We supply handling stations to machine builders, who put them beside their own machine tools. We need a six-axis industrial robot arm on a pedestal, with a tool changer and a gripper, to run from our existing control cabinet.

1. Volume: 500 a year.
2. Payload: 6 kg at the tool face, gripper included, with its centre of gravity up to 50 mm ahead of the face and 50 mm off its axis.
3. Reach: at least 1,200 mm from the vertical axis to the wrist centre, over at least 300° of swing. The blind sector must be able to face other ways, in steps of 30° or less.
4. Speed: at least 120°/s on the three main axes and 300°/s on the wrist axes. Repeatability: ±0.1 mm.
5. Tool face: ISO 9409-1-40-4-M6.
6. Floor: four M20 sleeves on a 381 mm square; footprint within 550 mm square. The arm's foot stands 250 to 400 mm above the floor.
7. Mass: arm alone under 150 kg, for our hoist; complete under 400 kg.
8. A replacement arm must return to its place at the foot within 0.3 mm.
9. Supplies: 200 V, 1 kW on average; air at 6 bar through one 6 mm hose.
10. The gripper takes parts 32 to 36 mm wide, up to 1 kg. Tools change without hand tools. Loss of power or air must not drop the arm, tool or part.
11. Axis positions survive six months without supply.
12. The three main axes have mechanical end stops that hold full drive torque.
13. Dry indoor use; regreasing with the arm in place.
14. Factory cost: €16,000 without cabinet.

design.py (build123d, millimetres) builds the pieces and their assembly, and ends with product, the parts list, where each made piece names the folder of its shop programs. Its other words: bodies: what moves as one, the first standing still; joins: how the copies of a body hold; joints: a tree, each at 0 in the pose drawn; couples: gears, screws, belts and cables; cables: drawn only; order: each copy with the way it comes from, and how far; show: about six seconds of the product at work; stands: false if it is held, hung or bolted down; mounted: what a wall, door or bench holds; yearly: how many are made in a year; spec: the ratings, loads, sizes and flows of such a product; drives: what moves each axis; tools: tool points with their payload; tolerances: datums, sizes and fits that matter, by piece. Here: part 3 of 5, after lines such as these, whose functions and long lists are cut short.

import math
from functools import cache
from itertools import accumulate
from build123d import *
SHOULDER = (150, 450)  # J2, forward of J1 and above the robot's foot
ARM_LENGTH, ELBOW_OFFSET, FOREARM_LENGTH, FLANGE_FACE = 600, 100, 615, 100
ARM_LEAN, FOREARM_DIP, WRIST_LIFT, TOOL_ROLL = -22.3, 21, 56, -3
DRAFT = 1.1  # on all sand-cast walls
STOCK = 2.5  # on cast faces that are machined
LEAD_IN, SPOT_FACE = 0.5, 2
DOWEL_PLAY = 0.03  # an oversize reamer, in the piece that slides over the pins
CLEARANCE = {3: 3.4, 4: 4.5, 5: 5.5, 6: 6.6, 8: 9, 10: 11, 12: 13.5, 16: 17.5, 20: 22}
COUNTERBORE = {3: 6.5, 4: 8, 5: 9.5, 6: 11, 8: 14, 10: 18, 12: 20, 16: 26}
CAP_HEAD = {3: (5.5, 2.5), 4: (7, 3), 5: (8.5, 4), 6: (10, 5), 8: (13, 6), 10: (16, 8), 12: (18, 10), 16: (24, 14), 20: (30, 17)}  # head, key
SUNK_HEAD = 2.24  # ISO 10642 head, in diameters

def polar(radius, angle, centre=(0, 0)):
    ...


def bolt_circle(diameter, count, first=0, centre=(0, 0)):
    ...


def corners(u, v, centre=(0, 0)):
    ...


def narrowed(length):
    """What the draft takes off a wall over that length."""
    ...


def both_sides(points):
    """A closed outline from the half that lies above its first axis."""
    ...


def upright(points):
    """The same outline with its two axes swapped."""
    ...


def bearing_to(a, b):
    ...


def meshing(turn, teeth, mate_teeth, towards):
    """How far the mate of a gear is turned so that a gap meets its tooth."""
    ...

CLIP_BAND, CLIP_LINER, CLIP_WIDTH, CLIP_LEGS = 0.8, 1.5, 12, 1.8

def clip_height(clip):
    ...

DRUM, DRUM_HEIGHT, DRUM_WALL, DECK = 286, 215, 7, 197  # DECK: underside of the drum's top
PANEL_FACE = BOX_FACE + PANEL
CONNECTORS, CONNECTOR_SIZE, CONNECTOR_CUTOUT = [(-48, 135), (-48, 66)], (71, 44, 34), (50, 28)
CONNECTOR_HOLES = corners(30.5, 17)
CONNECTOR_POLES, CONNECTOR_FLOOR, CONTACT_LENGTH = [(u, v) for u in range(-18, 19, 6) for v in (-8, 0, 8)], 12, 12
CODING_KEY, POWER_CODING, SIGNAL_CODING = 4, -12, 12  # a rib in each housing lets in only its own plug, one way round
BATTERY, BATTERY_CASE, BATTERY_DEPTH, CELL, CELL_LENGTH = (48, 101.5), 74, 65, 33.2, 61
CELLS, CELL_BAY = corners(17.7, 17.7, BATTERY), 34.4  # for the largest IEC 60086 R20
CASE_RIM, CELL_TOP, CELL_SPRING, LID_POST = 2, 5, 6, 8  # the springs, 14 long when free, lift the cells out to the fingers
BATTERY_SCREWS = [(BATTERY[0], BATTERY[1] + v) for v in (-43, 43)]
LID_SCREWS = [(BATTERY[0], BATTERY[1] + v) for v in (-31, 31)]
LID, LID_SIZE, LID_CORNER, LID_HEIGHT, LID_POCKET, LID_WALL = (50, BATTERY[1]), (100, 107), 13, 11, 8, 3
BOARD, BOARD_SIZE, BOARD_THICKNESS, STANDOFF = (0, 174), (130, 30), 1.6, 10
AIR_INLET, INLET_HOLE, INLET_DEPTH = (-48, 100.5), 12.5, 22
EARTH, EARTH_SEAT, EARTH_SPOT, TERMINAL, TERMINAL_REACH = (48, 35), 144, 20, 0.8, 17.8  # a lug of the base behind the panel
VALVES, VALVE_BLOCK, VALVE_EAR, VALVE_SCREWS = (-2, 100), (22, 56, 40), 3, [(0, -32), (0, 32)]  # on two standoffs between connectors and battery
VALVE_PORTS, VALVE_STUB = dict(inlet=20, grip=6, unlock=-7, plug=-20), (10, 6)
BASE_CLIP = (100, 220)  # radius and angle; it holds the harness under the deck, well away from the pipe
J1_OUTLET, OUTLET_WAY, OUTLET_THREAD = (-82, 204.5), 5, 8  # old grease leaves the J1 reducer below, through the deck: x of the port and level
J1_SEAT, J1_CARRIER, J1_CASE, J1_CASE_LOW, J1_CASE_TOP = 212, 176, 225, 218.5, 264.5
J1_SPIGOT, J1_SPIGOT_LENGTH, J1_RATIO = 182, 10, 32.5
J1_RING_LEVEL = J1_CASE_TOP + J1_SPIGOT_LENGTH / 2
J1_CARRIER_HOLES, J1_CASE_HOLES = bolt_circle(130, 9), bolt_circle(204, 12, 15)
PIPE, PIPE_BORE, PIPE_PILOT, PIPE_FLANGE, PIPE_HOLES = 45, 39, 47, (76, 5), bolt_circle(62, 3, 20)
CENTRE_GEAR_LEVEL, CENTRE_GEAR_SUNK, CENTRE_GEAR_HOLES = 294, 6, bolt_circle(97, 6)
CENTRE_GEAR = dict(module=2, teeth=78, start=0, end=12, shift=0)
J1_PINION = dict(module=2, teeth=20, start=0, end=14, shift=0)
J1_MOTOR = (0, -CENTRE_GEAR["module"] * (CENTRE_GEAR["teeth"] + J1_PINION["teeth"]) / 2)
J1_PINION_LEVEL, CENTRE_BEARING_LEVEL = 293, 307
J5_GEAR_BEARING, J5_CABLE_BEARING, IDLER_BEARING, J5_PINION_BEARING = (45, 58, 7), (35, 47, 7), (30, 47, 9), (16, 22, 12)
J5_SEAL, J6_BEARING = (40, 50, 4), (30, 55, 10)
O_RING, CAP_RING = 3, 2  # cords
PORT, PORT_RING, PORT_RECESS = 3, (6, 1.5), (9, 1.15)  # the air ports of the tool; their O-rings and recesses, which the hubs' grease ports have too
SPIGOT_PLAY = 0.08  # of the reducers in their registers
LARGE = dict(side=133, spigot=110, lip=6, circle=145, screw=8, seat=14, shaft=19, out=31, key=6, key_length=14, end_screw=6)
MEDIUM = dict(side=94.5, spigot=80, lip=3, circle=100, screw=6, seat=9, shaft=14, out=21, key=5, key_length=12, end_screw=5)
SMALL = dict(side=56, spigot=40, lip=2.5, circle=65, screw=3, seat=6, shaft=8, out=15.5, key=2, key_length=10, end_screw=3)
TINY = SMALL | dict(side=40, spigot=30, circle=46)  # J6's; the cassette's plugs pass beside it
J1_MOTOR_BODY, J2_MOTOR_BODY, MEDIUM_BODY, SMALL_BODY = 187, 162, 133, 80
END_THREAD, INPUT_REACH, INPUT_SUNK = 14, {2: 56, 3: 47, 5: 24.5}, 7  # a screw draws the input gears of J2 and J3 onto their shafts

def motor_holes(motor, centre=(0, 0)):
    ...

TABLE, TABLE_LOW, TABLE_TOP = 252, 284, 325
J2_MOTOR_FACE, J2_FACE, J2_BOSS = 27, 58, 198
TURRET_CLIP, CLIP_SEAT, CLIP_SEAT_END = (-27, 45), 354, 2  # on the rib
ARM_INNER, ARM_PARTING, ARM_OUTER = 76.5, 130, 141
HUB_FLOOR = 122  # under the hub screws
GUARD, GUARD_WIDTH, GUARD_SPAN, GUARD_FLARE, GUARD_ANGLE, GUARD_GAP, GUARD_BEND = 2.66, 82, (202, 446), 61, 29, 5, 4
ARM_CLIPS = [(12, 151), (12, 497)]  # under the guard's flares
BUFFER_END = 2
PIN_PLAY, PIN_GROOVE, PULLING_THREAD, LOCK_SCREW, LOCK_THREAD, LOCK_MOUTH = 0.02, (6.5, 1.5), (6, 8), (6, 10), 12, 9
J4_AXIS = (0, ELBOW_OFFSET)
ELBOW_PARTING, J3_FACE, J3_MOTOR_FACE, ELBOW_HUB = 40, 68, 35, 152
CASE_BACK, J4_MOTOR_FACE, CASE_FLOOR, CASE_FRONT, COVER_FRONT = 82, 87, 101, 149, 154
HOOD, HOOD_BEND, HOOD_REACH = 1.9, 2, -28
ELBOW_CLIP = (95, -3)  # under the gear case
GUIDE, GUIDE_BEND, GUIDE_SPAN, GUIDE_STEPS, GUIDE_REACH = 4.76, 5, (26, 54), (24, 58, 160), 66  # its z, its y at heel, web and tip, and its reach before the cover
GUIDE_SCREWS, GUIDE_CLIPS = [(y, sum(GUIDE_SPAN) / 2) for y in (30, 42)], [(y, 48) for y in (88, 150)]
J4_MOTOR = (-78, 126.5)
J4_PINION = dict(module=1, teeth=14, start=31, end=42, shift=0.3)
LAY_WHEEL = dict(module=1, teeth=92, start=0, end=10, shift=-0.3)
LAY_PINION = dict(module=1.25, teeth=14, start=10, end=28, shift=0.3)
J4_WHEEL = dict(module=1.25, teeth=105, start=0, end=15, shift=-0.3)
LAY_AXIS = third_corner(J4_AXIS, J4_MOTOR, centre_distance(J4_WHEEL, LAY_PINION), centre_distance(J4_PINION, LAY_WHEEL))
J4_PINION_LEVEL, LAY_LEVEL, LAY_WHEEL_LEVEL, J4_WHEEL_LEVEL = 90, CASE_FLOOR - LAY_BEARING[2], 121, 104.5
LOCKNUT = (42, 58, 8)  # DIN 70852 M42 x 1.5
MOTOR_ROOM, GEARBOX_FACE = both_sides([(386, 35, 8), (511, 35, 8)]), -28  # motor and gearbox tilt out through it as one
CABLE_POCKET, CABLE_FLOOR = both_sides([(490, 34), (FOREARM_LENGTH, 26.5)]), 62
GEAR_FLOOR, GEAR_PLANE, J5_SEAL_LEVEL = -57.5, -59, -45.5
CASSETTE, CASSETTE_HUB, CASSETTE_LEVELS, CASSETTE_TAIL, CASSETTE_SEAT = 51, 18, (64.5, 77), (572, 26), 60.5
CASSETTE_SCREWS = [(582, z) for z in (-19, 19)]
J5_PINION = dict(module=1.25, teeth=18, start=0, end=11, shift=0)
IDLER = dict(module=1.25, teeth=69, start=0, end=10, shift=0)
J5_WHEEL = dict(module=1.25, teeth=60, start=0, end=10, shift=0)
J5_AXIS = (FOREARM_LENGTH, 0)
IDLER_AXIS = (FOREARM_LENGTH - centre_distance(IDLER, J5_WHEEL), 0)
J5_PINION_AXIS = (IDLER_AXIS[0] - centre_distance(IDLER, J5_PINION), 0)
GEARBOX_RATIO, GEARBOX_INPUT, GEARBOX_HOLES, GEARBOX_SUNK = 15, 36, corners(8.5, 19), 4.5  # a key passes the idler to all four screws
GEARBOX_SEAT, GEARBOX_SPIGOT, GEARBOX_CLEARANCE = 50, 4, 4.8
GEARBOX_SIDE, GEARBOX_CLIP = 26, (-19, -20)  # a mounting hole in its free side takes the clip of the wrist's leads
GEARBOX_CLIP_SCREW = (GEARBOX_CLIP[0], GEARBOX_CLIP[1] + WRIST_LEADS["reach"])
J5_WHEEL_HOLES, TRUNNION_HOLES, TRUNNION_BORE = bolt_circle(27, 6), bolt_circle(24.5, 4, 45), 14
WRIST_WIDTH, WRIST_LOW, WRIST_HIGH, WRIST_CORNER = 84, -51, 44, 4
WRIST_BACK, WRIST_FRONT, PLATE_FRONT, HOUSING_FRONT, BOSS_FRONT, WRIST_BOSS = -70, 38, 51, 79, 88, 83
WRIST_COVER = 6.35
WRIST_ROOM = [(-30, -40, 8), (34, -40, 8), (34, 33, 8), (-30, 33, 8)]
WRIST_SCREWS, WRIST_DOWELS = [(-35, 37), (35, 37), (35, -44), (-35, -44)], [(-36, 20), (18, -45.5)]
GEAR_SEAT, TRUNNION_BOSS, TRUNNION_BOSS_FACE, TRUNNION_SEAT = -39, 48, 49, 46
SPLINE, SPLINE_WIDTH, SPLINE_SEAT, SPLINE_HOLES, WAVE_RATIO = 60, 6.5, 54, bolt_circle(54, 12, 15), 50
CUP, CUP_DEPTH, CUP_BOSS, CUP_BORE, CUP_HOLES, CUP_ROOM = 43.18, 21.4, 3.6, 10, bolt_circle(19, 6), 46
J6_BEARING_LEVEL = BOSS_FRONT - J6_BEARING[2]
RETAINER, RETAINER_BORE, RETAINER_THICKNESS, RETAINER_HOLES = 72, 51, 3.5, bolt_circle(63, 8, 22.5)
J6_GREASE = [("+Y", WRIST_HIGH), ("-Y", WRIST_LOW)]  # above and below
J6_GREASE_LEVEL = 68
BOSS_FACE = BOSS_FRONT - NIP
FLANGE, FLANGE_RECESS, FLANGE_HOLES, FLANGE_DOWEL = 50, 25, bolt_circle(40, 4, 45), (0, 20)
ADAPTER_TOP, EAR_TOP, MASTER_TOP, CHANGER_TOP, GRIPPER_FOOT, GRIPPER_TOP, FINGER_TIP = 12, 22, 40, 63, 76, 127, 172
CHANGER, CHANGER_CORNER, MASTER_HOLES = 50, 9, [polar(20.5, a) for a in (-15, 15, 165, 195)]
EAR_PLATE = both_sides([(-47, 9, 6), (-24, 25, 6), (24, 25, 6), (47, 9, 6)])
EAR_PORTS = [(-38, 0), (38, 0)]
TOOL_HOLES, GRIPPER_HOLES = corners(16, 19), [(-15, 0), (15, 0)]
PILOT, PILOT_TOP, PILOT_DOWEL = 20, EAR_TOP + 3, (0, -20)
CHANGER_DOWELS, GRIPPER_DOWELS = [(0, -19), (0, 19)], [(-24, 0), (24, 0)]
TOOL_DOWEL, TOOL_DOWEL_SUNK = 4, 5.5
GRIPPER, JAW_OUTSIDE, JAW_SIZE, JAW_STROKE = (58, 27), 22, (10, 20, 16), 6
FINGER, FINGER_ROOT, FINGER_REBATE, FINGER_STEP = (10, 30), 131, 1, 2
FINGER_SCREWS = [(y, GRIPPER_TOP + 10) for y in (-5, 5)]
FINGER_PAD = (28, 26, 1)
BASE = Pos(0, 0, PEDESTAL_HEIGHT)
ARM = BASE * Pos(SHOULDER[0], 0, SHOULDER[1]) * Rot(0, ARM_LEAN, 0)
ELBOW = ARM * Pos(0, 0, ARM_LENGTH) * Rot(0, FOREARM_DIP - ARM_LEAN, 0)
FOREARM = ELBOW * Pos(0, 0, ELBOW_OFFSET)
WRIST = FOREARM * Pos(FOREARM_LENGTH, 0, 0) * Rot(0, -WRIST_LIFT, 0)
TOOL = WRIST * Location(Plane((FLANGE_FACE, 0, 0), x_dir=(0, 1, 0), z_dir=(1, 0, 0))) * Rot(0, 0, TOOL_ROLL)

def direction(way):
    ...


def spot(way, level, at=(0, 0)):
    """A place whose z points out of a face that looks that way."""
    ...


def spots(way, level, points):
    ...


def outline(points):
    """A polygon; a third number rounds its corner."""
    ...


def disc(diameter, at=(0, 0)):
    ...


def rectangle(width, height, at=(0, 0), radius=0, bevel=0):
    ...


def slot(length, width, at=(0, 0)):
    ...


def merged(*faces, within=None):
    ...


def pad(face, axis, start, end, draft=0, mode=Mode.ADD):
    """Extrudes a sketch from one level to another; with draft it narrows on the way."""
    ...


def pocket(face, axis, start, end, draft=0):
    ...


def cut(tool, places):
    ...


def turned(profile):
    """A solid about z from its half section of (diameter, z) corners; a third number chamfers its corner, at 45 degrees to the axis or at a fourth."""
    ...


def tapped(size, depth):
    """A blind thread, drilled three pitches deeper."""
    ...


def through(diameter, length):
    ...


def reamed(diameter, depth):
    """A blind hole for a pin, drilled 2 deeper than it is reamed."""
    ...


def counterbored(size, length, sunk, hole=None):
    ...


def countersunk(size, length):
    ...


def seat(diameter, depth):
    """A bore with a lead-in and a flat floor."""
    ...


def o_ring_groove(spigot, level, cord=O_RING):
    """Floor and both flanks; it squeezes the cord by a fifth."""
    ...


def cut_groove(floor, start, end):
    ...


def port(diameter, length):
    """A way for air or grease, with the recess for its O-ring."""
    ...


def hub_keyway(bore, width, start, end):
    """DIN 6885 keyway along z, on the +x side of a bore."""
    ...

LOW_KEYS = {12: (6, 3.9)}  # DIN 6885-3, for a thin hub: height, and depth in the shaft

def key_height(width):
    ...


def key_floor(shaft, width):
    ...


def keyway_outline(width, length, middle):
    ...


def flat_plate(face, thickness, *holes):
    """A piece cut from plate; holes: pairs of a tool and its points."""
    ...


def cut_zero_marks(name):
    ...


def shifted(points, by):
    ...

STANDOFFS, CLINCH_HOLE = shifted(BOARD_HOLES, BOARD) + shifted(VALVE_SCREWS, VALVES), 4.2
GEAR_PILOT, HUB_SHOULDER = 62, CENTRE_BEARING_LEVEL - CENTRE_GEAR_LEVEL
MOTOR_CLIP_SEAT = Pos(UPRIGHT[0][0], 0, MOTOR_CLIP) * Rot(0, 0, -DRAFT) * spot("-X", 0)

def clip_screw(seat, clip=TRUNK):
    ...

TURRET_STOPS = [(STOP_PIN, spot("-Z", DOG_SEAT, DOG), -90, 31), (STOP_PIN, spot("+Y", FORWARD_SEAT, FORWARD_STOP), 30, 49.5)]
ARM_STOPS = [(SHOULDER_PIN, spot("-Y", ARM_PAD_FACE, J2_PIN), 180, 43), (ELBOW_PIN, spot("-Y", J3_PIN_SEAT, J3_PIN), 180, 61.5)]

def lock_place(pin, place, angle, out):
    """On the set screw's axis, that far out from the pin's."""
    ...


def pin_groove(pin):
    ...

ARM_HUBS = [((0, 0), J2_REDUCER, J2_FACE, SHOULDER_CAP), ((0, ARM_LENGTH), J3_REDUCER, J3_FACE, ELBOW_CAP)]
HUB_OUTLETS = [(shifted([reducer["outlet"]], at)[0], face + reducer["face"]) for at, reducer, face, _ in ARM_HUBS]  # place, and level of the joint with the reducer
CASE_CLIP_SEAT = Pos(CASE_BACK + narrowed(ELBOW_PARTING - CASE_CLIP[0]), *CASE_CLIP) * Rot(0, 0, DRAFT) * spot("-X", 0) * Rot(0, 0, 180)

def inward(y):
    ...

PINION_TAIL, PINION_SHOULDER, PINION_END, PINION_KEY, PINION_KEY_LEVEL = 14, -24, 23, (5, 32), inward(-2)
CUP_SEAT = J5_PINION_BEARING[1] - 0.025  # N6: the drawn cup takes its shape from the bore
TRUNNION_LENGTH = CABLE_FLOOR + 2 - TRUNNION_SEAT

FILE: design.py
# ======== Wrist
def wrist_outline():
    return rectangle(WRIST_WIDTH, WRIST_HIGH - WRIST_LOW, (0, (WRIST_LOW + WRIST_HIGH) / 2), bevel=WRIST_CORNER)


WRIST_STOCK = STOCK + narrowed(WRIST_WIDTH / 2)


@cache
def wrist_skin():
    """The casting's outside, with its machining stock; it is drawn along J5, both ways from y = 0."""
    side = rectangle(WRIST_FRONT - WRIST_BACK + 2 * WRIST_STOCK, WRIST_HIGH - WRIST_LOW + 0.8, ((WRIST_BACK + WRIST_FRONT) / 2, (WRIST_LOW + WRIST_HIGH) / 2))
    with BuildPart() as skin:
        for way in (1, -1):
            pad(side, "Y", 0, way * WRIST_WIDTH / 2, DRAFT)
        chamfer([e for e in skin.edges().filter_by(Axis.X) if abs(e.center().Y) > 1], WRIST_CORNER - 0.4)
        pad(disc(TRUNNION_BOSS), "Y", WRIST_WIDTH / 2, TRUNNION_BOSS_FACE, 2)
    return skin.part


@cache
def wrist_room():
    with BuildPart() as room:
        pad(outline(WRIST_ROOM), "X", WRIST_BACK - WRIST_STOCK, WRIST_FRONT + WRIST_STOCK)
    return room.part


def make_wrist_body():
    with BuildPart() as body:
        add(wrist_skin())
        add(wrist_room(), mode=Mode.SUBTRACT)
        pocket(disc(200), "X", WRIST_FRONT, WRIST_FRONT + WRIST_STOCK)
        pocket(disc(200), "X", WRIST_BACK, WRIST_BACK - WRIST_STOCK)
        cut(tapped(4, 11), spots("+X", WRIST_FRONT, WRIST_SCREWS))
        cut(reamed(4, 6), spots("+X", WRIST_FRONT, WRIST_DOWELS))
        cut(tapped(4, 8), spots("-X", WRIST_BACK, WRIST_SCREWS))
        cut(seat(J5_SEAL[0], WRIST_WIDTH / 2 + GEAR_SEAT), [spot("-Y", -WRIST_WIDTH / 2)])
        cut(through(5, 12), spots("-Y", GEAR_SEAT, J5_WHEEL_HOLES))
        cut(seat(J5_CABLE_BEARING[0], TRUNNION_BOSS_FACE - TRUNNION_SEAT), [spot("+Y", TRUNNION_BOSS_FACE)])
        cut(through(4, 14), spots("+Y", TRUNNION_SEAT, TRUNNION_HOLES))
        cut(through(TRUNNION_BORE, 14), [spot("+Y", TRUNNION_SEAT)])
    return body.part


WRIST_COVER_HOLES = [(y, -z) for y, z in WRIST_SCREWS]


def make_wrist_cover():
    """z points backward, so y is upside down."""
    return flat_plate(wrist_outline().mirror(Plane.XZ), WRIST_COVER, (countersunk(4, WRIST_COVER), WRIST_COVER_HOLES))


# The next four pieces have the wrist's x as their z
SPLINE_ROOM = SPLINE_SEAT - SPLINE_WIDTH - 3.5

def make_motor_plate():
    with BuildPart() as plate:
        pad(wrist_outline(), "Z", WRIST_FRONT, PLATE_FRONT)
        cut(seat(SPLINE, PLATE_FRONT - SPLINE_ROOM), [spot("+Z", PLATE_FRONT)])
        pocket(disc(TINY["spigot"]), "Z", WRIST_FRONT, PLATE_FRONT)
        for diameter, points in ((CLEARANCE[4], WRIST_SCREWS), (4 + DOWEL_PLAY, WRIST_DOWELS), (3, motor_holes(TINY))):
            cut(through(diameter, PLATE_FRONT - WRIST_FRONT), spots("+Z", PLATE_FRONT, points))
        cut_zero_marks("Motor plate")
    return plate.part


HOUSING_SUNK = 10


def make_reducer_housing():
    with BuildPart() as housing:
        pad(wrist_outline(), "Z", PLATE_FRONT, HOUSING_FRONT)
        pad(disc(WRIST_BOSS), "Z", HOUSING_FRONT, BOSS_FACE)
        cut(seat(SPLINE, SPLINE_SEAT - PLATE_FRONT), [spot("-Z", PLATE_FRONT)])
        pocket(disc(CUP_ROOM), "Z", PLATE_FRONT, BOSS_FACE)
        cut(seat(J6_BEARING[1], BOSS_FACE - J6_BEARING_LEVEL), [spot("+Z", BOSS_FACE)])
        cut(tapped(3, 7), spots("-Z", SPLINE_SEAT, SPLINE_HOLES))
        cut(tapped(3, 8), spots("+Z", BOSS_FACE, RETAINER_HOLES))
        cut(counterbored(4, HOUSING_FRONT - PLATE_FRONT, HOUSING_SUNK), spots("+Z", HOUSING_FRONT, WRIST_SCREWS))
        for way, level in J6_GREASE:
            cut(through(6, abs(level)), [spot(way, level, (0, J6_GREASE_LEVEL))])
    return housing.part


RETAINER_PROFILE = [(RETAINER_BORE, 0), (RETAINER, 0), (RETAINER, RETAINER_THICKNESS, LEAD_IN), (RETAINER_BORE, RETAINER_THICKNESS)]
CUP_FLOOR = SPLINE_SEAT + CUP_DEPTH
OUTPUT_RING_PROFILE = [(CUP_BORE, 0), (37, 0, 0.3), (37, J6_BEARING_LEVEL - CUP_FLOOR), (CUP_BORE, J6_BEARING_LEVEL - CUP_FLOOR)]
STUB_END, BEARING_SHOULDER = J6_BEARING_LEVEL + 0.02 - FLANGE_FACE, BOSS_FRONT - FLANGE_FACE  # the stub is faced to suit its bearing, so that the output ring nips it and then lies on the stub
FLANGE_PROFILE = [(0, STUB_END - 5), (CUP_BORE - 0.02, STUB_END - 5, LEAD_IN), (CUP_BORE - 0.02, STUB_END), (J6_BEARING[0], STUB_END, LEAD_IN), (J6_BEARING[0], BEARING_SHOULDER), (33.6, BEARING_SHOULDER),
                  (33.6, BEARING_SHOULDER + 1), (FLANGE, BEARING_SHOULDER + 1), (FLANGE, 0, LEAD_IN),
                  (FLANGE_RECESS, 0, LEAD_IN), (FLANGE_RECESS, -6), (0, -6)]


def make_bearing_retainer():
    with BuildPart() as retainer:
        add(turned(RETAINER_PROFILE))
        cut(countersunk(3, RETAINER_THICKNESS), spots("+Z", RETAINER_THICKNESS, RETAINER_HOLES))
        cut_zero_marks("Bearing retainer")
    return retainer.part


def make_output_ring():
    with BuildPart() as washer:
        add(turned(OUTPUT_RING_PROFILE))
        cut(through(CLEARANCE[5], 3), spots("-Z", 0, CUP_HOLES))
    return washer.part


def make_tool_flange():
    with BuildPart() as flange:
        add(turned(FLANGE_PROFILE))
        cut(through(6, -BEARING_SHOULDER), spots("+Z", 0, FLANGE_HOLES))
        cut(reamed(6, 6), [spot("+Z", 0, FLANGE_DOWEL)])
        cut(tapped(5, 11.2), spots("-Z", STUB_END, CUP_HOLES))
        cut_zero_marks("Tool flange")
    return flange.part


# ======== Tool
ADAPTER_RIM = 60  # wider than the flange, for the sunk screw heads
ADAPTER_PROFILE = [(0, -5), (FLANGE_RECESS - 0.03, -5, LEAD_IN), (FLANGE_RECESS - 0.03, 0), (ADAPTER_RIM, 0, LEAD_IN), (ADAPTER_RIM, ADAPTER_TOP, LEAD_IN), (PILOT - 0.03, ADAPTER_TOP),
                   (PILOT - 0.03, PILOT_TOP, LEAD_IN), (0, PILOT_TOP)]
ADAPTER_SUNK = 7


def make_flange_adapter():
    with BuildPart() as adapter:
        add(turned(ADAPTER_PROFILE))
        cut(counterbored(6, ADAPTER_TOP, ADAPTER_SUNK), spots("+Z", ADAPTER_TOP, FLANGE_HOLES))
        cut(through(4, ADAPTER_TOP), spots("+Z", ADAPTER_TOP, MASTER_HOLES))
        cut(reamed(6 + DOWEL_PLAY, 5), [spot("-Z", 0, FLANGE_DOWEL)])
        cut(reamed(TOOL_DOWEL, TOOL_DOWEL_SUNK + 0.5), [spot("+Z", ADAPTER_TOP, PILOT_DOWEL)])
    return adapter.part


def make_ear_plate():
    thickness = EAR_TOP - ADAPTER_TOP
    with BuildPart() as plate:
        add(flat_plate(outline(EAR_PLATE), thickness, (through(CLEARANCE[4], thickness), MASTER_HOLES), (port(5, thickness), EAR_PORTS), (through(TOOL_DOWEL + DOWEL_PLAY, thickness), [PILOT_DOWEL])))
        cut(seat(PILOT, thickness), [spot("-Z", 0)])
    return plate.part


def gripper_adapter_outline():
    return rectangle(CHANGER + 10, CHANGER, bevel=5)


def make_gripper_adapter():
    thickness = GRIPPER_FOOT - CHANGER_TOP
    with BuildPart() as adapter:
        pad(gripper_adapter_outline(), "Z", 0, thickness)
        cut(counterbored(4, thickness, 5), spots("+Z", thickness, TOOL_HOLES))
        cut(counterbored(5, thickness, 6), spots("-Z", 0, GRIPPER_HOLES))
        cut(port(PORT, thickness), [spot("+Z", thickness), spot("-Z", 0)])
        cut(reamed(TOOL_DOWEL, TOOL_DOWEL_SUNK + 0.5), spots("-Z", 0, CHANGER_DOWELS) + spots("+Z", thickness, GRIPPER_DOWELS))
    return adapter.part


FINGER_LENGTH, JAW_END = FINGER_TIP - FINGER_ROOT, GRIPPER_TOP + JAW_SIZE[2]


def make_finger():
    """x runs across the gripper, y along the tool from the flange, z outward from the gripping face."""
    with BuildPart() as finger:
        pad(finger_outline(), "Z", 0, FINGER[0])
        root = rectangle(2 * FINGER[1], 40, (0, JAW_END - 20))
        pocket(root, "Z", 0, FINGER_REBATE)
        pocket(root, "Z", FINGER[0], FINGER[0] - FINGER_STEP)
        cut(counterbored(4, FINGER[0], 4), spots("+Z", FINGER[0], FINGER_SCREWS))
    return finger.part


def finger_outline():
    return rectangle(FINGER[1], FINGER_LENGTH, (0, FINGER_ROOT + FINGER_LENGTH / 2), radius=1)


# ======== Bought parts
def ring(bore, outside, start, end):
    return turned([(bore, start), (outside, start), (outside, end), (bore, end)])


def cap_screw(size, length):
    head, key = CAP_HEAD[size]
    with BuildPart() as screw:
        add(turned([(0, -length), (size, -length, min(0.12 * size, 0.6)), (size, 0), (head, 0), (head, size, 0.08 * size), (0, size)]))
        pocket(hexagon(key), "Z", size, 0.45 * size)
    return screw.part


def hexagon(across_flats):
    return outline(bolt_circle(across_flats / math.cos(math.radians(30)), 6))


def button_screw(size, length):
    with BuildPart() as screw:
        add(turned([(0, -length), (size, -length, 0.12 * size), (size, 0), (1.9 * size, 0), (1.9 * size, 0.08 * size), (1.6 * size, 0.3 * size), (0.8 * size, 0.55 * size), (0, 0.55 * size)]))
        pocket(hexagon(0.62 * size), "Z", size, 0.15 * size)
    return screw.part


def sunk_screw(size, length):
    with BuildPart() as screw:
        add(turned([(0, -length), (size, -length, 0.1 * size), (size, (1 - SUNK_HEAD) * size / 2), (SUNK_HEAD * size, 0), (0, 0)]))
        pocket(hexagon(0.63 * size), "Z", 0, -0.44 * size)
    return screw.part


def set_screw(size, length):
    with BuildPart() as screw:
        add(turned([(0, -length), (size, -length, 0.15 * size), (size, 0), (0, 0)]))
        pocket(hexagon(size / 2), "Z", 0, -size / 2)
    return screw.part


def end_washer(size, outside, thickness):
    return flat_plate(disc(outside), thickness, (countersunk(size, thickness), [(0, 0)]))


def dowel(size, length):
    return turned([(0, 0), (size, 0, 0.1 * size), (size, length, 0.1 * size), (0, length)])


def parallel_key(width, length):
    return flat_plate(rectangle(length, width) if width in LOW_KEYS else slot(length, width), key_height(width))


def buffer_cap(nose, outside, length):
    bore, floor = nose + 0.05, length - BUFFER_END
    return turned([(bore + 2, 0), (outside, 0), (outside, length, 1), (0, length), (0, floor), (bore, floor), (bore, 1)])


def inner_ring(bore, outside, width):
    return turned([(bore, 0, 0.3), (bore + 0.32 * (outside - bore), 0), (bore + 0.32 * (outside - bore), width), (bore, width, 0.3)])


def outer_ring(bore, outside, width):
    """With its balls, cage and seals."""
    lip, race = bore + 0.32 * (outside - bore) + 0.1, outside - 0.3 * (outside - bore)
    return turned([(lip, 0.3), (race, 0.3), (race, 0), (outside, 0, 0.3), (outside, width, 0.3), (race, width), (race, width - 0.3), (lip, width - 0.3)])


def lip_seal(bore, outside, width):
    """The air side lies on z = 0."""
    shape = [(0.93, 0), (1, 0.1), (1, 1), (0.74, 1), (0.74, 0.28), (0.36, 0.28), (0.36, 0.95), (0.22, 0.95), (0, 0.72), (0.2, 0.28), (0.2, 0)]
    return turned([(bore + across * (outside - bore), along * width) for across, along in shape])


def o_ring(bore, cord):
    with BuildPart() as torus:
        Torus((bore + cord) / 2, cord / 2)
    return torus.part


def spigot_ring(spigot, cord=O_RING):
    return o_ring(spigot - 1.8 * cord, cord)


def shim(bore, outside, thickness):
    return ring(bore, outside - 0.1, 0, thickness)


def make_grease_nipple():
    with BuildPart() as nipple:
        add(turned([(2.5, -5.5), (6, -5.5, 0.6), (6, 3), (4.9, 4.4), (4.9, 5.8), (6.5, 6.8), (6.5, 7.9), (3.2, 10.5), (0, 10.5), (0, 3), (2.5, 3)]))
        pad(hexagon(7), "Z", 0, 3)
    return nipple.part


FITTING_HEIGHT, FITTING_REACH = 12, 18.5


def make_air_fitting():
    """A push-in elbow with an M5 thread; the tube comes in from +x."""
    with BuildPart() as fitting:
        add(turned([(2.5, -4), (5, -4, 0.5), (5, 0), (7.5, 0), (7.5, 4), (10.5, 4), (10.5, 17.25, 1), (0, 17.25), (0, 3), (2.5, 3)]))
        pad(hexagon(8), "Z", 0, 4)
        pad(disc(10, (0, FITTING_HEIGHT)), "X", 0, FITTING_REACH)
        pocket(disc(2.5), "Z", 0, 3)
    return fitting.part


def make_air_inlet():
    """A push-in bulkhead union; its hexagon lies on the panel's outside."""
    with BuildPart() as union:
        add(turned([(0, -INLET_DEPTH), (10, -INLET_DEPTH), (10, -18), (12, -18, 0.6), (12, 0), (10, 0), (10, 9, 0.5), (0, 9)]))
        pad(hexagon(15), "Z", 0, 4)
        cut(through(6, 12), [spot("+Z", 9)])
    return union.part


def make_inlet_nut():
    return flat_plate(hexagon(15), 2.5, (through(12, 2.5), [(0, 0)]))


def make_clinch_nut():
    return turned([(3, -0.9), (CLINCH_HOLE, -0.9), (CLINCH_HOLE, 0), (6.3, 0), (6.3, 1.5), (3, 1.5)])


# ---- Servo motors: the flange's face lies on z = 0, the shaft points to -z, the sockets to +x
COLLARS = {LARGE["side"]: 8, MEDIUM["side"]: 3, SMALL["side"]: 4.9, TINY["side"]: 4.9}  # from the face to the shaft's shoulder
SOCKETS = {LARGE["side"]: (20, 40, 22), MEDIUM["side"]: (13, 34, 18), SMALL["side"]: (8, 22, 14)}  # height, width, length
SOCKET_LEVELS = {1: 170, 2: 56, 3: 25, 4: 25, 5: 18}
BEVELS, MEDIUM_NOTCH = {LARGE["side"]: 41, SMALL["side"]: 14.5, TINY["side"]: 12}, 18


def key_level(motor):
    return -(COLLARS[motor["side"]] + motor["out"]) / 2


def rotor_profile(motor, length, gap=0):
    """Shaft, magnet drum, brake disc and encoder stub; with a gap, the room that they turn in."""
    journal, drum = 1.3 * motor["shaft"] + 2 * gap, 0.6 * motor["side"] + 2 * gap
    steps = [(journal, 0.14 * length - gap), (drum, 0.14 * length - gap), (drum, 0.68 * length + gap), (journal, 0.68 * length + gap), (journal, 0.8 * length - gap), (drum, 0.8 * length - gap),
             (drum, 0.85 * length + gap), (journal, 0.85 * length + gap), (journal, length - 1 + gap), (0, length - 1 + gap)]
    shaft = motor["shaft"] + 0.015  # k6
    return [(0, -motor["out"]), (shaft, -motor["out"], LEAD_IN), (shaft, -COLLARS[motor["side"]]), (journal, -COLLARS[motor["side"]]), *steps]


def motor_section(motor):
    if motor is MEDIUM:
        half, inner = motor["side"] / 2, motor["side"] / 2 - MEDIUM_NOTCH
        return outline(both_sides([(-half, inner), (-inner, inner, 5), (-inner, half), (inner, half), (inner, inner, 5), (half, inner)]))
    return rectangle(motor["side"], motor["side"], bevel=BEVELS[motor["side"]])


def motor_case(motor, length, level):
    side = motor["side"]
    flange = 40 if motor is LARGE else motor["seat"]
    with BuildPart() as case:
        pad(rectangle(side, side, radius=8) if motor is MEDIUM else rectangle(side, side, bevel=side / 11 + (motor is SMALL) * 0.8), "Z", 0, flange)
        pad(motor_section(motor), "Z", flange, length)
        pad(disc(motor["spigot"] - 0.02), "Z", 0, -motor["lip"])
        if level:
            height, width, long = SOCKETS[side]
            pad(rectangle(width, long, (0, level), radius=2), "X", side / 2, side / 2 + height)
        if motor is MEDIUM:  # cooling grooves
            for at in [p for along in (-23, -17, 17, 23) for p in ((along, side / 2), (along, -side / 2), (-side / 2, along))]:
                pocket(rectangle(2.5, 2.5, at), "Z", flange + 6, length - 6)
        add(turned(rotor_profile(motor, length, 0.3)), mode=Mode.SUBTRACT)
        cut(counterbored(8, flange, flange - motor["seat"]) if motor is LARGE else through(CLEARANCE[motor["screw"]], flange), spots("+Z", flange, motor_holes(motor)))
    return case.part


def motor_rotor(motor, length):
    with BuildPart() as rotor:
        add(turned(rotor_profile(motor, length)))
        pocket(keyway_outline(motor["key"] - 0.02, motor["key_length"], key_level(motor)), "X", key_floor(motor["shaft"], motor["key"]), motor["shaft"])  # P9: the key is tight
        cut(through(motor["end_screw"], END_THREAD), [spot("-Z", -motor["out"])])
    return rotor.part


SMALL_ENCODER, REAR_SOCKET = 18, (14, 30, 8)  # the J6 motor takes its plugs at the back, under the wrist's cover


def encoder_cap(motor):
    with BuildPart() as cap:
        if motor is LARGE:
            pad(motor_section(motor), "Z", 0, 6)
            pad(merged(rectangle(92, 60, radius=5), rectangle(60, 92, radius=5)), "Z", 6, 15)
            for at in corners(33, 33):
                pad(disc(11, at), "Z", 6, 15)
            pad(rectangle(76, 76, bevel=20), "Z", 15, 38)
            for at in corners(33, 33):  # its screws
                pocket(disc(7.5, at), "Z", 15, 13)
                pocket(hexagon(3).moved(Pos(*at)), "Z", 13, 11)
        elif motor is MEDIUM:
            pad(motor_section(motor), "Z", 0, 4)
            pad(rectangle(77, 77, bevel=22), "Z", 4, 26)
            fillet(cap.edges().filter_by(Axis.Z).group_by(Axis.Z)[-1], 6)
            chamfer(cap.edges().group_by(Axis.Z)[-1], 1.5)
        else:
            pad(motor_section(motor), "Z", 0, SMALL_ENCODER)
        if motor is TINY:
            pad(rectangle(*REAR_SOCKET[:2], radius=2), "Z", SMALL_ENCODER, SMALL_ENCODER + REAR_SOCKET[2])
    return cap.part


# ---- Reducers
SLEEVE, SLEEVE_LOW, SLEEVE_FLANGE, CARRIER_TOP = 64, 240, (110, 284), 276


def make_j1_carrier():
    with BuildPart() as carrier:
        add(turned([(PIPE_PILOT, J1_SEAT), (J1_CARRIER - SPIGOT_PLAY, J1_SEAT, LEAD_IN), (J1_CARRIER - SPIGOT_PLAY, 226), (160, 226), (160, 262), (168, 262), (168, CARRIER_TOP),
                    (SLEEVE + 0.2, CARRIER_TOP), (SLEEVE + 0.2, SLEEVE_LOW - 0.1), (PIPE_PILOT, SLEEVE_LOW - 0.1)]))
        for at in bolt_circle(114, 3, 30):  # the crankshafts' gears
            pad(disc(49, at), "Z", CARRIER_TOP, CARRIER_TOP + 7)
        cut(through(10, 20), spots("-Z", J1_SEAT, J1_CARRIER_HOLES))
        cut(through(5, 10), spots("-Z", J1_SEAT, PIPE_HOLES))
        cut(through(OUTLET_WAY, 14), [spot("-Z", J1_SEAT, (J1_OUTLET[0], 0))])
    return carrier.part


def make_j1_case():
    top = J1_CASE_TOP + J1_SPIGOT_LENGTH
    with BuildPart() as case:
        add(turned([(J1_CARRIER + 0.1, J1_CASE_LOW), (J1_CASE, J1_CASE_LOW, LEAD_IN), (J1_CASE, J1_CASE_TOP, LEAD_IN), (J1_SPIGOT - SPIGOT_PLAY, J1_CASE_TOP), (J1_SPIGOT - SPIGOT_PLAY, top, LEAD_IN),
                    (168.1, top), (168.1, 261.95), (160.1, 261.95), (160.1, 226.05), (J1_CARRIER + 0.1, 226.05)]))
        cut_groove(*o_ring_groove(J1_SPIGOT, J1_RING_LEVEL))
        cut(counterbored(8, 50, 9), spots("-Z", J1_CASE_LOW, J1_CASE_HOLES))
    return case.part


def make_j1_sleeve():
    with BuildPart() as sleeve:
        add(turned([(48, SLEEVE_LOW), (SLEEVE, SLEEVE_LOW), (SLEEVE, SLEEVE_FLANGE[1]), SLEEVE_FLANGE, (SLEEVE_FLANGE[0], CENTRE_GEAR_LEVEL), (GEAR_PILOT + 0.03, CENTRE_GEAR_LEVEL),
                    (GEAR_PILOT + 0.03, CENTRE_GEAR_LEVEL - 3.5), (48, CENTRE_GEAR_LEVEL - 3.5)]))
        cut(through(6, 10), spots("+Z", CENTRE_GEAR_LEVEL, CENTRE_GEAR_HOLES))
    return sleeve.part


def reducer_case(size):
    spigot, waist = size["spigot"] - SPIGOT_PLAY, size["output"] - 11.9
    with BuildPart() as case:
        add(turned([(size["output"] + 0.1, -size["deep"]), (spigot, -size["deep"], LEAD_IN), (spigot, 0), (size["flange"], 0, LEAD_IN), (size["flange"], size["thick"], LEAD_IN),
                    (size["step"], size["thick"]), (size["step"], size["step_end"], LEAD_IN), (size["output"] + 0.1, size["step_end"]), (size["output"] + 0.1, size["thick"] - 0.05),
                    (waist, size["thick"] - 0.05), (waist, 0.05), (size["output"] + 0.1, 0.05)]))
        cut_groove(*o_ring_groove(size["spigot"], -size["deep"] / 2))
        cut(counterbored(size["case_screw"], 2 * size["thick"], size["sunk"]), spots("+Z", size["thick"], size["case_holes"]))
    return case.part


def reducer_output(size):
    rim, waist, low = size["output"] - SPIGOT_PLAY, size["output"] - 12, 1 - size["deep"]
    with BuildPart() as output:
        add(turned([(size["bore"], low), (rim, low), (rim, 0), (waist, 0), (waist, size["thick"]), (rim, size["thick"]), (rim, size["face"], LEAD_IN), (0, size["face"]),
                    (0, size["thick"] + 2), (size["bore"], size["thick"] + 2)]))
        cut(through(size["screw"], 22), spots("+Z", size["face"], size["holes"]))
        cut(through(OUTLET_WAY, size["face"] - size["thick"] / 2), [spot("+Z", size["face"], (size["outlet"][0], -size["outlet"][1]))])
    return output.part


def input_gear(motor, outside, reach, drawn=True):
    """A reducer's input, keyed on the motor's shaft; it has the motor's z."""
    collar = COLLARS[motor["side"]]
    with BuildPart() as gear:
        add(turned([(motor["shaft"], -collar), (outside, -collar), (outside, -reach), (0, -reach), (0, -motor["out"] - 1), (motor["shaft"], -motor["out"] - 1)]))
        hub_keyway(motor["shaft"], motor["key"], -collar, -motor["out"])
        if drawn:
            cut(counterbored(motor["end_screw"], reach - motor["out"], INPUT_SUNK), [spot("-Z", -reach)])
    return gear.part


HOLLOW_SHAFT = 22


def make_gearbox_case():
    """Its origin is where the motor's axis crosses the output's."""
    with BuildPart() as case:
        pad(rectangle(56, 56, bevel=5.9), "X", -GEARBOX_INPUT, -GEARBOX_INPUT + 9)
        pad(rectangle(GEARBOX_SIDE - GEARBOX_FACE, 60, ((GEARBOX_SIDE + GEARBOX_FACE) / 2, 0), bevel=7), "X", -GEARBOX_INPUT + 9, 23)
        pad(disc(CUP_SEAT - 0.03), "Y", GEARBOX_FACE, GEARBOX_FACE - GEARBOX_SPIGOT)
        cut(through(SMALL["spigot"], 3), [spot("-X", -GEARBOX_INPUT)])
        cut(through(16.2, GEARBOX_INPUT), [spot("-X", -GEARBOX_INPUT)])
        cut(through(3, 9), spots("-X", -GEARBOX_INPUT, motor_holes(SMALL)))
        cut(through(HOLLOW_SHAFT + 0.1, 60), [spot("-Y", PINION_SHOULDER - 0.05)])
        cut(through(19, 10), [spot("-Y", GEARBOX_FACE - GEARBOX_SPIGOT)])
        cut(through(4, 12), spots("-Y", GEARBOX_FACE, GEARBOX_HOLES))
        cut(through(5, 10), [spot("+Y", GEARBOX_SIDE, GEARBOX_CLIP_SCREW)])
    return case.part


def make_gearbox_output():
    with BuildPart() as shaft:
        add(ring(PINION_TAIL, HOLLOW_SHAFT, inward(PINION_END + 1), inward(PINION_SHOULDER)))
        hub_keyway(PINION_TAIL, PINION_KEY[0], inward(PINION_END + 1), inward(PINION_SHOULDER))
    return shaft.part


# The strain wave set has the wrist's x as its z
def make_circular_spline():
    with BuildPart() as spline:
        add(turned([(CUP + 0.1, SPLINE_SEAT - SPLINE_WIDTH), (SPLINE - 0.02, SPLINE_SEAT - SPLINE_WIDTH, 0.6), (SPLINE - 0.02, SPLINE_SEAT, 0.6), (CUP + 0.1, SPLINE_SEAT)]))
        cut(through(3.5, SPLINE_WIDTH), spots("+Z", SPLINE_SEAT, SPLINE_HOLES))
    return spline.part


def make_flexspline():
    mouth = SPLINE_SEAT - SPLINE_WIDTH
    with BuildPart() as cup:
        add(turned([(CUP - 1.8, mouth), (CUP - 0.3, mouth), (CUP - 0.3, SPLINE_SEAT), (CUP - 0.8, SPLINE_SEAT + 0.5), (CUP - 0.8, CUP_FLOOR - 0.3, 1.8), (27.2, CUP_FLOOR - 0.3), (27.2, CUP_FLOOR),
                    (CUP_BORE, CUP_FLOOR), (CUP_BORE, CUP_FLOOR - CUP_BOSS), (27.2, CUP_FLOOR - CUP_BOSS), (27.2, CUP_FLOOR - 0.8), (CUP - 1.8, CUP_FLOOR - 0.8, 1.6)]))
        cut(through(CLEARANCE[5], CUP_BOSS), spots("+Z", CUP_FLOOR, CUP_HOLES))
    return cup.part


def make_wave_generator():
    hub, plug = WRIST_FRONT + COLLARS[TINY["side"]], SPLINE_SEAT - SPLINE_WIDTH + 0.3
    with BuildPart() as generator:
        add(turned([(TINY["shaft"], hub), (18.8, hub), (18.8, plug), (CUP - 2, plug), (CUP - 2, SPLINE_SEAT), (TINY["shaft"], SPLINE_SEAT)]))
        hub_keyway(TINY["shaft"], TINY["key"], hub, SPLINE_SEAT)
    return generator.part


def make_locknut():
    with BuildPart() as nut:
        add(ring(*LOCKNUT[:2], 0, LOCKNUT[2]))
        for at in bolt_circle(LOCKNUT[1], 4):
            pocket(rectangle(5, 5, at), "Z", 0, LOCKNUT[2])
    return nut.part


# ---- Electrical parts; on the panel z points out of the base
def make_connector(coding, pins=False):
    width, height, depth = CONNECTOR_SIZE
    tips = depth - 4
    with BuildPart() as housing:
        pad(rectangle(width, height, radius=4), "Z", 0, depth)
        pocket(rectangle(width - 6, height - 6, radius=2), "Z", depth, CONNECTOR_FLOOR)
        pad(rectangle(CODING_KEY, CODING_KEY, (coding, height / 2 - 3)), "Z", CONNECTOR_FLOOR, depth)
        pad(rectangle(CONNECTOR_CUTOUT[0] - 2, CONNECTOR_CUTOUT[1] - 2, radius=3), "Z", -16, tips - CONTACT_LENGTH if pins else tips)
        if pins:
            for at in CONNECTOR_POLES:
                pad(disc(2.5, at), "Z", tips - CONTACT_LENGTH, tips)
        else:
            cut(through(3.5, CONTACT_LENGTH), spots("+Z", tips, CONNECTOR_POLES))
        cut(through(4, 10), spots("-Z", 0, CONNECTOR_HOLES))
    return housing.part


def make_battery_case():
    """Its floor has a spring for each cell; one pair of them is bridged, the other has the leads."""
    floor = CELL_TOP - CELL_LENGTH - CELL_SPRING
    with BuildPart() as case:
        pad(rectangle(BATTERY_CASE, BATTERY_CASE, BATTERY, radius=5), "Z", -BATTERY_DEPTH, CASE_RIM)
        pad(rectangle(BATTERY_CASE + 6, BATTERY_CASE + 21, BATTERY, bevel=10), "Z", 0, CASE_RIM)
        cut(through(CELL_BAY, CASE_RIM - floor), spots("+Z", CASE_RIM, CELLS))
        with Locations(*spots("+Z", floor, CELLS)):
            add(turned([(0, 0), (18, 0), (12, CELL_SPRING), (0, CELL_SPRING)]))
        for at in LID_SCREWS:
            pad(disc(LID_POST, at), "Z", CASE_RIM, LID_POCKET)
        cut(through(CLEARANCE[3], CASE_RIM), spots("+Z", CASE_RIM, BATTERY_SCREWS))
        cut(through(3, 10), spots("+Z", LID_POCKET, LID_SCREWS))
    return case.part


def make_contact_cap():
    """Two bridges put the four cells in series."""
    with BuildPart() as cap:
        pad(rectangle(BATTERY_CASE, BATTERY_CASE, BATTERY, radius=5), "Z", CELL_TOP + 0.6, LID_POCKET)
        for _, z in CELLS[::2]:
            pad(slot(math.dist(*CELLS[:2]) + 10, 10, (BATTERY[0], z)), "Z", CELL_TOP, CELL_TOP + 0.6)
        cut(through(LID_POST + 0.3, LID_POCKET), spots("+Z", LID_POCKET, LID_SCREWS))
    return cap.part


def make_cell():
    return turned([(0, 0), (CELL, 0, 0.5), (CELL, CELL_LENGTH - 1.5, 0.5), (9, CELL_LENGTH - 1.5), (9, CELL_LENGTH), (0, CELL_LENGTH)])


def make_valve_block():
    """Its ears lie on z = 0; the push-in ports and the plug stand in a row on its back."""
    width, length, depth = VALVE_BLOCK
    with BuildPart() as block:
        pad(rectangle(width, length, radius=2), "Z", 0, depth)
        pad(rectangle(width / 2, math.dist(*VALVE_SCREWS) + width / 2, radius=3), "Z", 0, VALVE_EAR)
        for level in VALVE_PORTS.values():
            pad(disc(VALVE_STUB[0], (0, -level)), "Z", depth, depth + VALVE_STUB[1])
        cut(through(CLEARANCE[3], VALVE_EAR), spots("+Z", VALVE_EAR, VALVE_SCREWS))
    return block.part


def make_cassette_case():
    low, high = CASSETTE_LEVELS
    with BuildPart() as case:
        pad(merged(disc(CASSETTE, J5_AXIS), rectangle(FOREARM_LENGTH - CASSETTE_TAIL[0], CASSETTE_TAIL[1], ((FOREARM_LENGTH + CASSETTE_TAIL[0]) / 2, 0), radius=2)), "Y", low, high)
        for x, z in CASSETTE_SCREWS:
            pad(slot(14, 9).rotate(Axis.Z, 90).moved(Pos(x, z - math.copysign(2.5, z))), "Y", CABLE_FLOOR + 1, low + 1)
            pad(disc(8, (x, z)), "Y", CASSETTE_SEAT, low)
        pocket(disc(CASSETTE_HUB + 0.2, J5_AXIS), "Y", low, high - 1)
        cut(through(CLEARANCE[3], 10), spots("+Y", low + 1, CASSETTE_SCREWS))
    return case.part


def make_cassette_rotor():
    """The leads go on through its stem, which grips in the trunnion; z = 0 at the trunnion's seat."""
    stem, top = TRUNNION_BORE + 0.1, CASSETTE_LEVELS[1] - TRUNNION_SEAT - 1.1
    return turned([(11, 0), (stem, 0, LEAD_IN), (stem, TRUNNION_LENGTH), (CASSETTE_HUB, TRUNNION_LENGTH), (CASSETTE_HUB, top), (0, top), (0, top - 1), (11, top - 1)])


def make_earth_terminal():
    """The wire leaves along +x."""
    with BuildPart() as terminal:
        pad(merged(disc(9.5), rectangle(7.1, 3.4, (3.55, 0))), "Z", 0, TERMINAL)
        pad(disc(4, (0, 2)), "X", 6.5, 11.3)
        pocket(disc(2.4, (0, 2)), "X", 6.5, 11.3)
        pocket(disc(5.3), "Z", 0, TERMINAL)
    return terminal.part


def make_terminal_sleeve():
    with BuildPart() as sleeve:
        pad(disc(4.9, (0, 2)), "X", 7.3, TERMINAL_REACH)
        pocket(disc(4.06, (0, 2)), "X", 7.3, TERMINAL_REACH)
    return sleeve.part


def clip_band(clip):
    """The bundle runs along y, over the origin; both legs lie under the screw at +x."""
    height = clip_height(clip)
    loop, bend, upper, end = height - CLIP_BAND / 2, 1.5 + CLIP_BAND / 2, CLIP_LEGS - CLIP_BAND / 2, clip["reach"] + CLIP_WIDTH / 2
    fall = math.degrees(math.asin((height - upper - bend) / (loop + bend)))
    knee = polar(loop + bend, fall)[0]
    with BuildPart() as band:
        with BuildLine(Plane.XZ) as path:
            Line((end, CLIP_BAND / 2), (0, CLIP_BAND / 2))
            CenterArc((0, height), loop, -90, -270 - fall)
            CenterArc((knee, upper + bend), bend, 180 - fall, 90 + fall)
            Line((knee, upper), (end, upper))
        with BuildSketch(Plane((end, 0, CLIP_BAND / 2), x_dir=(0, 1, 0), z_dir=(-1, 0, 0))):
            Rectangle(CLIP_WIDTH, CLIP_BAND)
        sweep(path=path.line)
        pocket(disc(5.3, (clip["reach"], 0)), "Z", 0, 5)
        fillet(band.edges().filter_by(Axis.Z).group_by(Axis.X)[-1], 0.4 * CLIP_WIDTH)
    return band.part


def clip_liner(clip):
    """A rubber channel round the band's edges; the screw presses its lips flat on the face below."""
    with BuildPart() as liner:
        with BuildSketch(Plane.YZ) as channel:
            with Locations((0, CLIP_LINER / 2)):
                Rectangle(1.2 * CLIP_WIDTH, 2 * CLIP_BAND + CLIP_LINER)
            with Locations((0, CLIP_BAND / 2)):
                Rectangle(CLIP_WIDTH + 0.1, CLIP_BAND + 0.1, mode=Mode.SUBTRACT)
            with Locations((0, -0.5)):
                Rectangle(CLIP_WIDTH - 4, 1.2, mode=Mode.SUBTRACT)
        extrude(amount=clip["reach"] / 2)
        revolve(channel.sketch, axis=Axis((0, 0, clip_height(clip)), (0, 1, 0)), revolution_arc=clip["wrap"])
        split(bisect_by=Plane.XY)
    return liner.part


# ---- Tool changer and gripper
LOCK_PIN, BALL_RING, BALL_LEVELS = 20, 24, (MASTER_TOP + 6, MASTER_TOP + 10)  # a spring drives balls into the tool plate's groove and air frees them


def cut_screw_heads(diameter, places):
    """The flush screws and plugs of a bought unit."""
    cut(ring(diameter, diameter + 1.5, 0, -1), places)
    cut(flat_plate(hexagon(diameter / 2), 2).moved(Pos(0, 0, -2)), places)


def changer_ports(level):
    cut_screw_heads(6.5, [Rot(0, 0, a) * spot("+X", CHANGER / 2, (across, level)) for a in range(0, 360, 90) for across in ((-12, 0, 12) if a % 180 else (-12, 12))])


def cut_dowel_slot(way, level, at, towards):
    """It holds a dowel sideways only, as the hole or pilot that it points to has fixed the place."""
    size = TOOL_DOWEL + DOWEL_PLAY
    pocket(slot(size + 1, size).rotate(Axis.Z, bearing_to(at, towards)).moved(Pos(*at)), "Z", level, level - direction(way).Z * TOOL_DOWEL_SUNK)


def cut_hole_and_slot(way, level, points):
    """For two dowels."""
    cut(seat(TOOL_DOWEL + DOWEL_PLAY, TOOL_DOWEL_SUNK), [spot(way, level, points[0])])
    cut_dowel_slot(way, level, points[1], points[0])


def make_changer_master():
    with BuildPart() as master:
        pad(rectangle(CHANGER, CHANGER, radius=CHANGER_CORNER), "Z", EAR_TOP, MASTER_TOP)
        pad(slot(2 * EAR_PORTS[1][0] + 12, 12), "Z", EAR_TOP, EAR_TOP + 5)
        pad(disc(LOCK_PIN), "Z", MASTER_TOP, MASTER_TOP + 12)
        pad(disc(BALL_RING), "Z", *BALL_LEVELS)
        cut(counterbored(4, MASTER_TOP - EAR_TOP, 8), spots("+Z", MASTER_TOP, MASTER_HOLES))
        cut(through(PORT, 3), spots("-Z", EAR_TOP, EAR_PORTS))
        cut(seat(PILOT, PILOT_TOP + 1 - EAR_TOP), [spot("-Z", EAR_TOP)])
        cut_dowel_slot("-Z", EAR_TOP, PILOT_DOWEL, (0, 0))
        changer_ports(MASTER_TOP - 8)
    return master.part

def make_changer_tool_plate():
    with BuildPart() as plate:
        pad(rectangle(CHANGER, CHANGER, radius=CHANGER_CORNER), "Z", MASTER_TOP, CHANGER_TOP)
        pocket(disc(LOCK_PIN + 0.05), "Z", MASTER_TOP, MASTER_TOP + 13)
        pocket(disc(BALL_RING + 0.05), "Z", *BALL_LEVELS)
        cut(through(4, 10), spots("+Z", CHANGER_TOP, TOOL_HOLES))
        cut(through(COUNTERBORE[4], CHANGER_TOP - MASTER_TOP), spots("+Z", CHANGER_TOP, MASTER_HOLES))
        cut(through(PORT, 5), [spot("+Z", CHANGER_TOP)])
        cut_hole_and_slot("+Z", CHANGER_TOP, CHANGER_DOWELS)
        changer_ports(MASTER_TOP + 10)
    return plate.part


JAW_FOOT = (14, 6)


def make_gripper_body():
    with BuildPart() as body:
        pad(rectangle(*GRIPPER, bevel=2), "Z", GRIPPER_FOOT, GRIPPER_TOP)
        for level in (GRIPPER_FOOT + 19, GRIPPER_FOOT + 31):  # sensor grooves
            for side in (1, -1):
                pocket(rectangle(3, 3, (side * GRIPPER[1] / 2, level)), "X", -GRIPPER[0], GRIPPER[0])
                pocket(rectangle(3, 3, (side * GRIPPER[0] / 2, level)), "Y", -GRIPPER[1], GRIPPER[1])
        for side in (1, -1):
            pocket(rectangle(2, 12, (side * GRIPPER[0] / 2, GRIPPER_FOOT + 25)), "Y", -GRIPPER[1], GRIPPER[1])
        cut_screw_heads(5, [Rot(0, 0, a) * spot("+Y", GRIPPER[1] / 2, at) for a in (0, 180) for at in corners(20, 15, (0, GRIPPER_FOOT + 25))])
        pocket(jaw_foot(0.05), "X", JAW_OUTSIDE + 0.02, -JAW_OUTSIDE - 0.02)
        cut(through(5, 10), spots("-Z", GRIPPER_FOOT, GRIPPER_HOLES))
        cut(through(PORT, 5), [spot("-Z", GRIPPER_FOOT)])
        cut_hole_and_slot("-Z", GRIPPER_FOOT, GRIPPER_DOWELS)
    return body.part


def jaw_foot(play=0):
    width, depth = JAW_FOOT[0] / 2 + play, GRIPPER_TOP - JAW_FOOT[1] - play
    return outline(upright(both_sides([(depth, width), (GRIPPER_TOP - 2 + play, width), (GRIPPER_TOP - 2 + play, width - 2), (GRIPPER_TOP + 0.1, width - 2)])))


def make_gripper_jaw():
    with BuildPart() as jaw:
        pad(jaw_foot(), "X", JAW_OUTSIDE, JAW_OUTSIDE - JAW_SIZE[0])
        pad(rectangle(*JAW_SIZE[:2], (JAW_OUTSIDE - JAW_SIZE[0] / 2, 0)), "Z", GRIPPER_TOP + 0.1, JAW_END)
        cut(through(4, JAW_SIZE[0]), spots("+X", JAW_OUTSIDE, FINGER_SCREWS))
    return jaw.part


# ======== Places of the pieces
def at_faces(frame, way, level, points):
    return [frame * place for place in spots(way, level, points)]


def turn(angle):
    return Rot(0, 0, angle)


PANEL_OUT, EARTH_PLACE = BASE * spot("+X", PANEL_FACE), BASE * spot("+X", EARTH_SEAT, EARTH) * turn(180)
J1_PINION_TURN = meshing(0, CENTRE_GEAR["teeth"], J1_PINION["teeth"], -90)
LAY_TURN = meshing(0, J4_WHEEL["teeth"], LAY_PINION["teeth"], bearing_to(J4_AXIS, LAY_AXIS))
J4_PINION_TURN = meshing(LAY_TURN, LAY_WHEEL["teeth"], J4_PINION["teeth"], bearing_to(LAY_AXIS, J4_MOTOR))
IDLER_TURN = meshing(WRIST_LIFT, J5_WHEEL["teeth"], IDLER["teeth"], 180)
J5_PINION_TURN = meshing(IDLER_TURN, IDLER["teeth"], J5_PINION["teeth"], 180)

# Motor, body length, place of the case, place of the rotor
J1_MOTOR_SEAT, J4_MOTOR_SEAT = BASE * spot("+Z", TABLE_TOP, J1_MOTOR), ELBOW * spot("-X", J4_MOTOR_FACE, J4_MOTOR)
MOTORS = {
    1: (LARGE, J1_MOTOR_BODY, J1_MOTOR_SEAT * turn(90), J1_MOTOR_SEAT * turn(J1_PINION_TURN)),
    2: (LARGE, J2_MOTOR_BODY, *[BASE * spot("-Y", J2_MOTOR_FACE, SHOULDER) * turn(180)] * 2),
    3: (MEDIUM, MEDIUM_BODY, *[ELBOW * spot("-Y", J3_MOTOR_FACE) * turn(90)] * 2),
    4: (MEDIUM, MEDIUM_BODY, J4_MOTOR_SEAT, J4_MOTOR_SEAT * turn(-J4_PINION_TURN)),
    5: (SMALL, SMALL_BODY, *[FOREARM * spot("-X", J5_PINION_AXIS[0] - GEARBOX_INPUT)] * 2),
    6: (TINY, SMALL_BODY, *[WRIST * spot("-X", WRIST_FRONT)] * 2),
}
J2_SEAT, J3_SEAT = BASE * spot("+Y", J2_FACE, SHOULDER), ELBOW * spot("+Y", J3_FACE)
LAY = ELBOW * spot("+X", LAY_LEVEL, LAY_AXIS) * turn(LAY_TURN)
J4_PINION_PLACE = ELBOW * spot("+X", J4_PINION_LEVEL, J4_MOTOR) * turn(J4_PINION_TURN)
SPINDLE = FOREARM * spot("+X", 0)
J5_PINION_PLACE = FOREARM * spot("-Y", GEAR_PLANE, J5_PINION_AXIS) * turn(J5_PINION_TURN)
J1_PINION_PLACE = BASE * Pos(*J1_MOTOR, J1_PINION_LEVEL) * turn(J1_PINION_TURN)
J1_END, J5_END = J1_PINION_PLACE * spot("-Z", 0), J5_PINION_PLACE * spot("-Z", inward(PINION_END + 1))
J6_END = WRIST * spot("+X", SPLINE_SEAT)
J1_WASHER, J5_WASHER, J6_WASHER = (6, 28, 3.5), (5, HOLLOW_SHAFT, 3.5), (3, 14, 2.5)  # screw, outside, thickness
IDLER_PLACE, SLEEVE_PLACE = at_faces(FOREARM, "-Y", GEAR_PLANE, [IDLER_AXIS, J5_PINION_AXIS])
WRIST_AXIS, OUTPUT = WRIST * spot("+X", 0), TOOL * Pos(0, 0, -FLANGE_FACE)
GUARD_PLACE = ARM * Location(Plane((0, ARM_OUTER + GUARD_GAP, 0), x_dir=(0, 0, 1), z_dir=(0, 1, 0)))
HOOD_PLACE = ELBOW * spot("-Y", J3_FACE + HOOD)
STOP_PINS = [BASE * place for _, place, *_ in TURRET_STOPS]
SHOULDER_PIN_PLACE, ELBOW_PIN_PLACE = (ARM * place for _, place, *_ in ARM_STOPS)
TURRET_LOCKS, ARM_LOCKS = ([frame * lock_place(pin, place, angle, pin_groove(pin)[0] / 2 + LOCK_SCREW[1]) for pin, place, angle, _ in stops] for frame, stops in ((BASE, TURRET_STOPS), (ARM, ARM_STOPS)))
GUIDE_PLACE = ELBOW * spot("+X", COVER_FRONT)
HUB_SEATS = [at_faces(ARM, "+Y", HUB_FLOOR, shifted(reducer["holes"], at)) for at, reducer, *_ in ARM_HUBS]
HUB_WASHERS = [(13, 24, 0, 2.5), (10.5, 20, 0, 2)]  # ISO 7089, hardened
# Neighbours lie head to tail
CELL_PLACES = [PANEL_OUT * (spot("-Z", CELL_TOP, at) if k % 2 else spot("+Z", CELL_TOP - CELL_LENGTH, at)) for k, at in enumerate(CELLS)]
CAPS = at_faces(ARM, "+Y", ARM_OUTER, [at for at, *_ in ARM_HUBS])
BASE_CLIP_PLACE = BASE * turn(BASE_CLIP[1] + 180) * spot("-Z", DECK, (-BASE_CLIP[0], 0))
CLIPS = [BASE * Pos(*TURRET_CLIP, CLIP_SEAT), BASE * MOTOR_CLIP_SEAT, *at_faces(ARM, "+Y", ARM_OUTER, ARM_CLIPS), ELBOW * spot("-Y", ELBOW_PARTING, ELBOW_CLIP) * turn(-90), ELBOW * CASE_CLIP_SEAT,
         *(place * turn(-90) for place in at_faces(GUIDE_PLACE, "+Z", GUIDE_REACH + GUIDE, GUIDE_CLIPS))]
CLIP_SCREWS = [clip_screw(clip) * Pos(0, 0, CLIP_LEGS) for clip in CLIPS]
WRIST_CLIP_PLACE = FOREARM * spot("+Y", GEARBOX_SIDE, shifted([GEARBOX_CLIP], J5_PINION_AXIS)[0]) * turn(-90)
VALVE_PLACE = BASE * spot("-X", PANEL_FACE - STANDOFF, VALVES)
PORT_FACES = [*at_faces(TOOL, "+Z", EAR_TOP, EAR_PORTS), TOOL * spot("-Z", CHANGER_TOP), TOOL * spot("+Z", GRIPPER_FOOT), *(ARM * spot("-Y", joint, at) for at, joint in HUB_OUTLETS)]
PORT_RINGS = [face * Pos(0, 0, -PORT_RECESS[1] / 2) for face in PORT_FACES]
JAWS = [TOOL, TOOL * turn(180)]
FINGERS = [jaw * spot("+X", JAW_OUTSIDE - FINGER_REBATE) for jaw in JAWS]
PADS = [finger * Pos(0, FINGER_TIP - FINGER_PAD[1] / 2 - 1, -FINGER_PAD[2]) for finger in FINGERS]
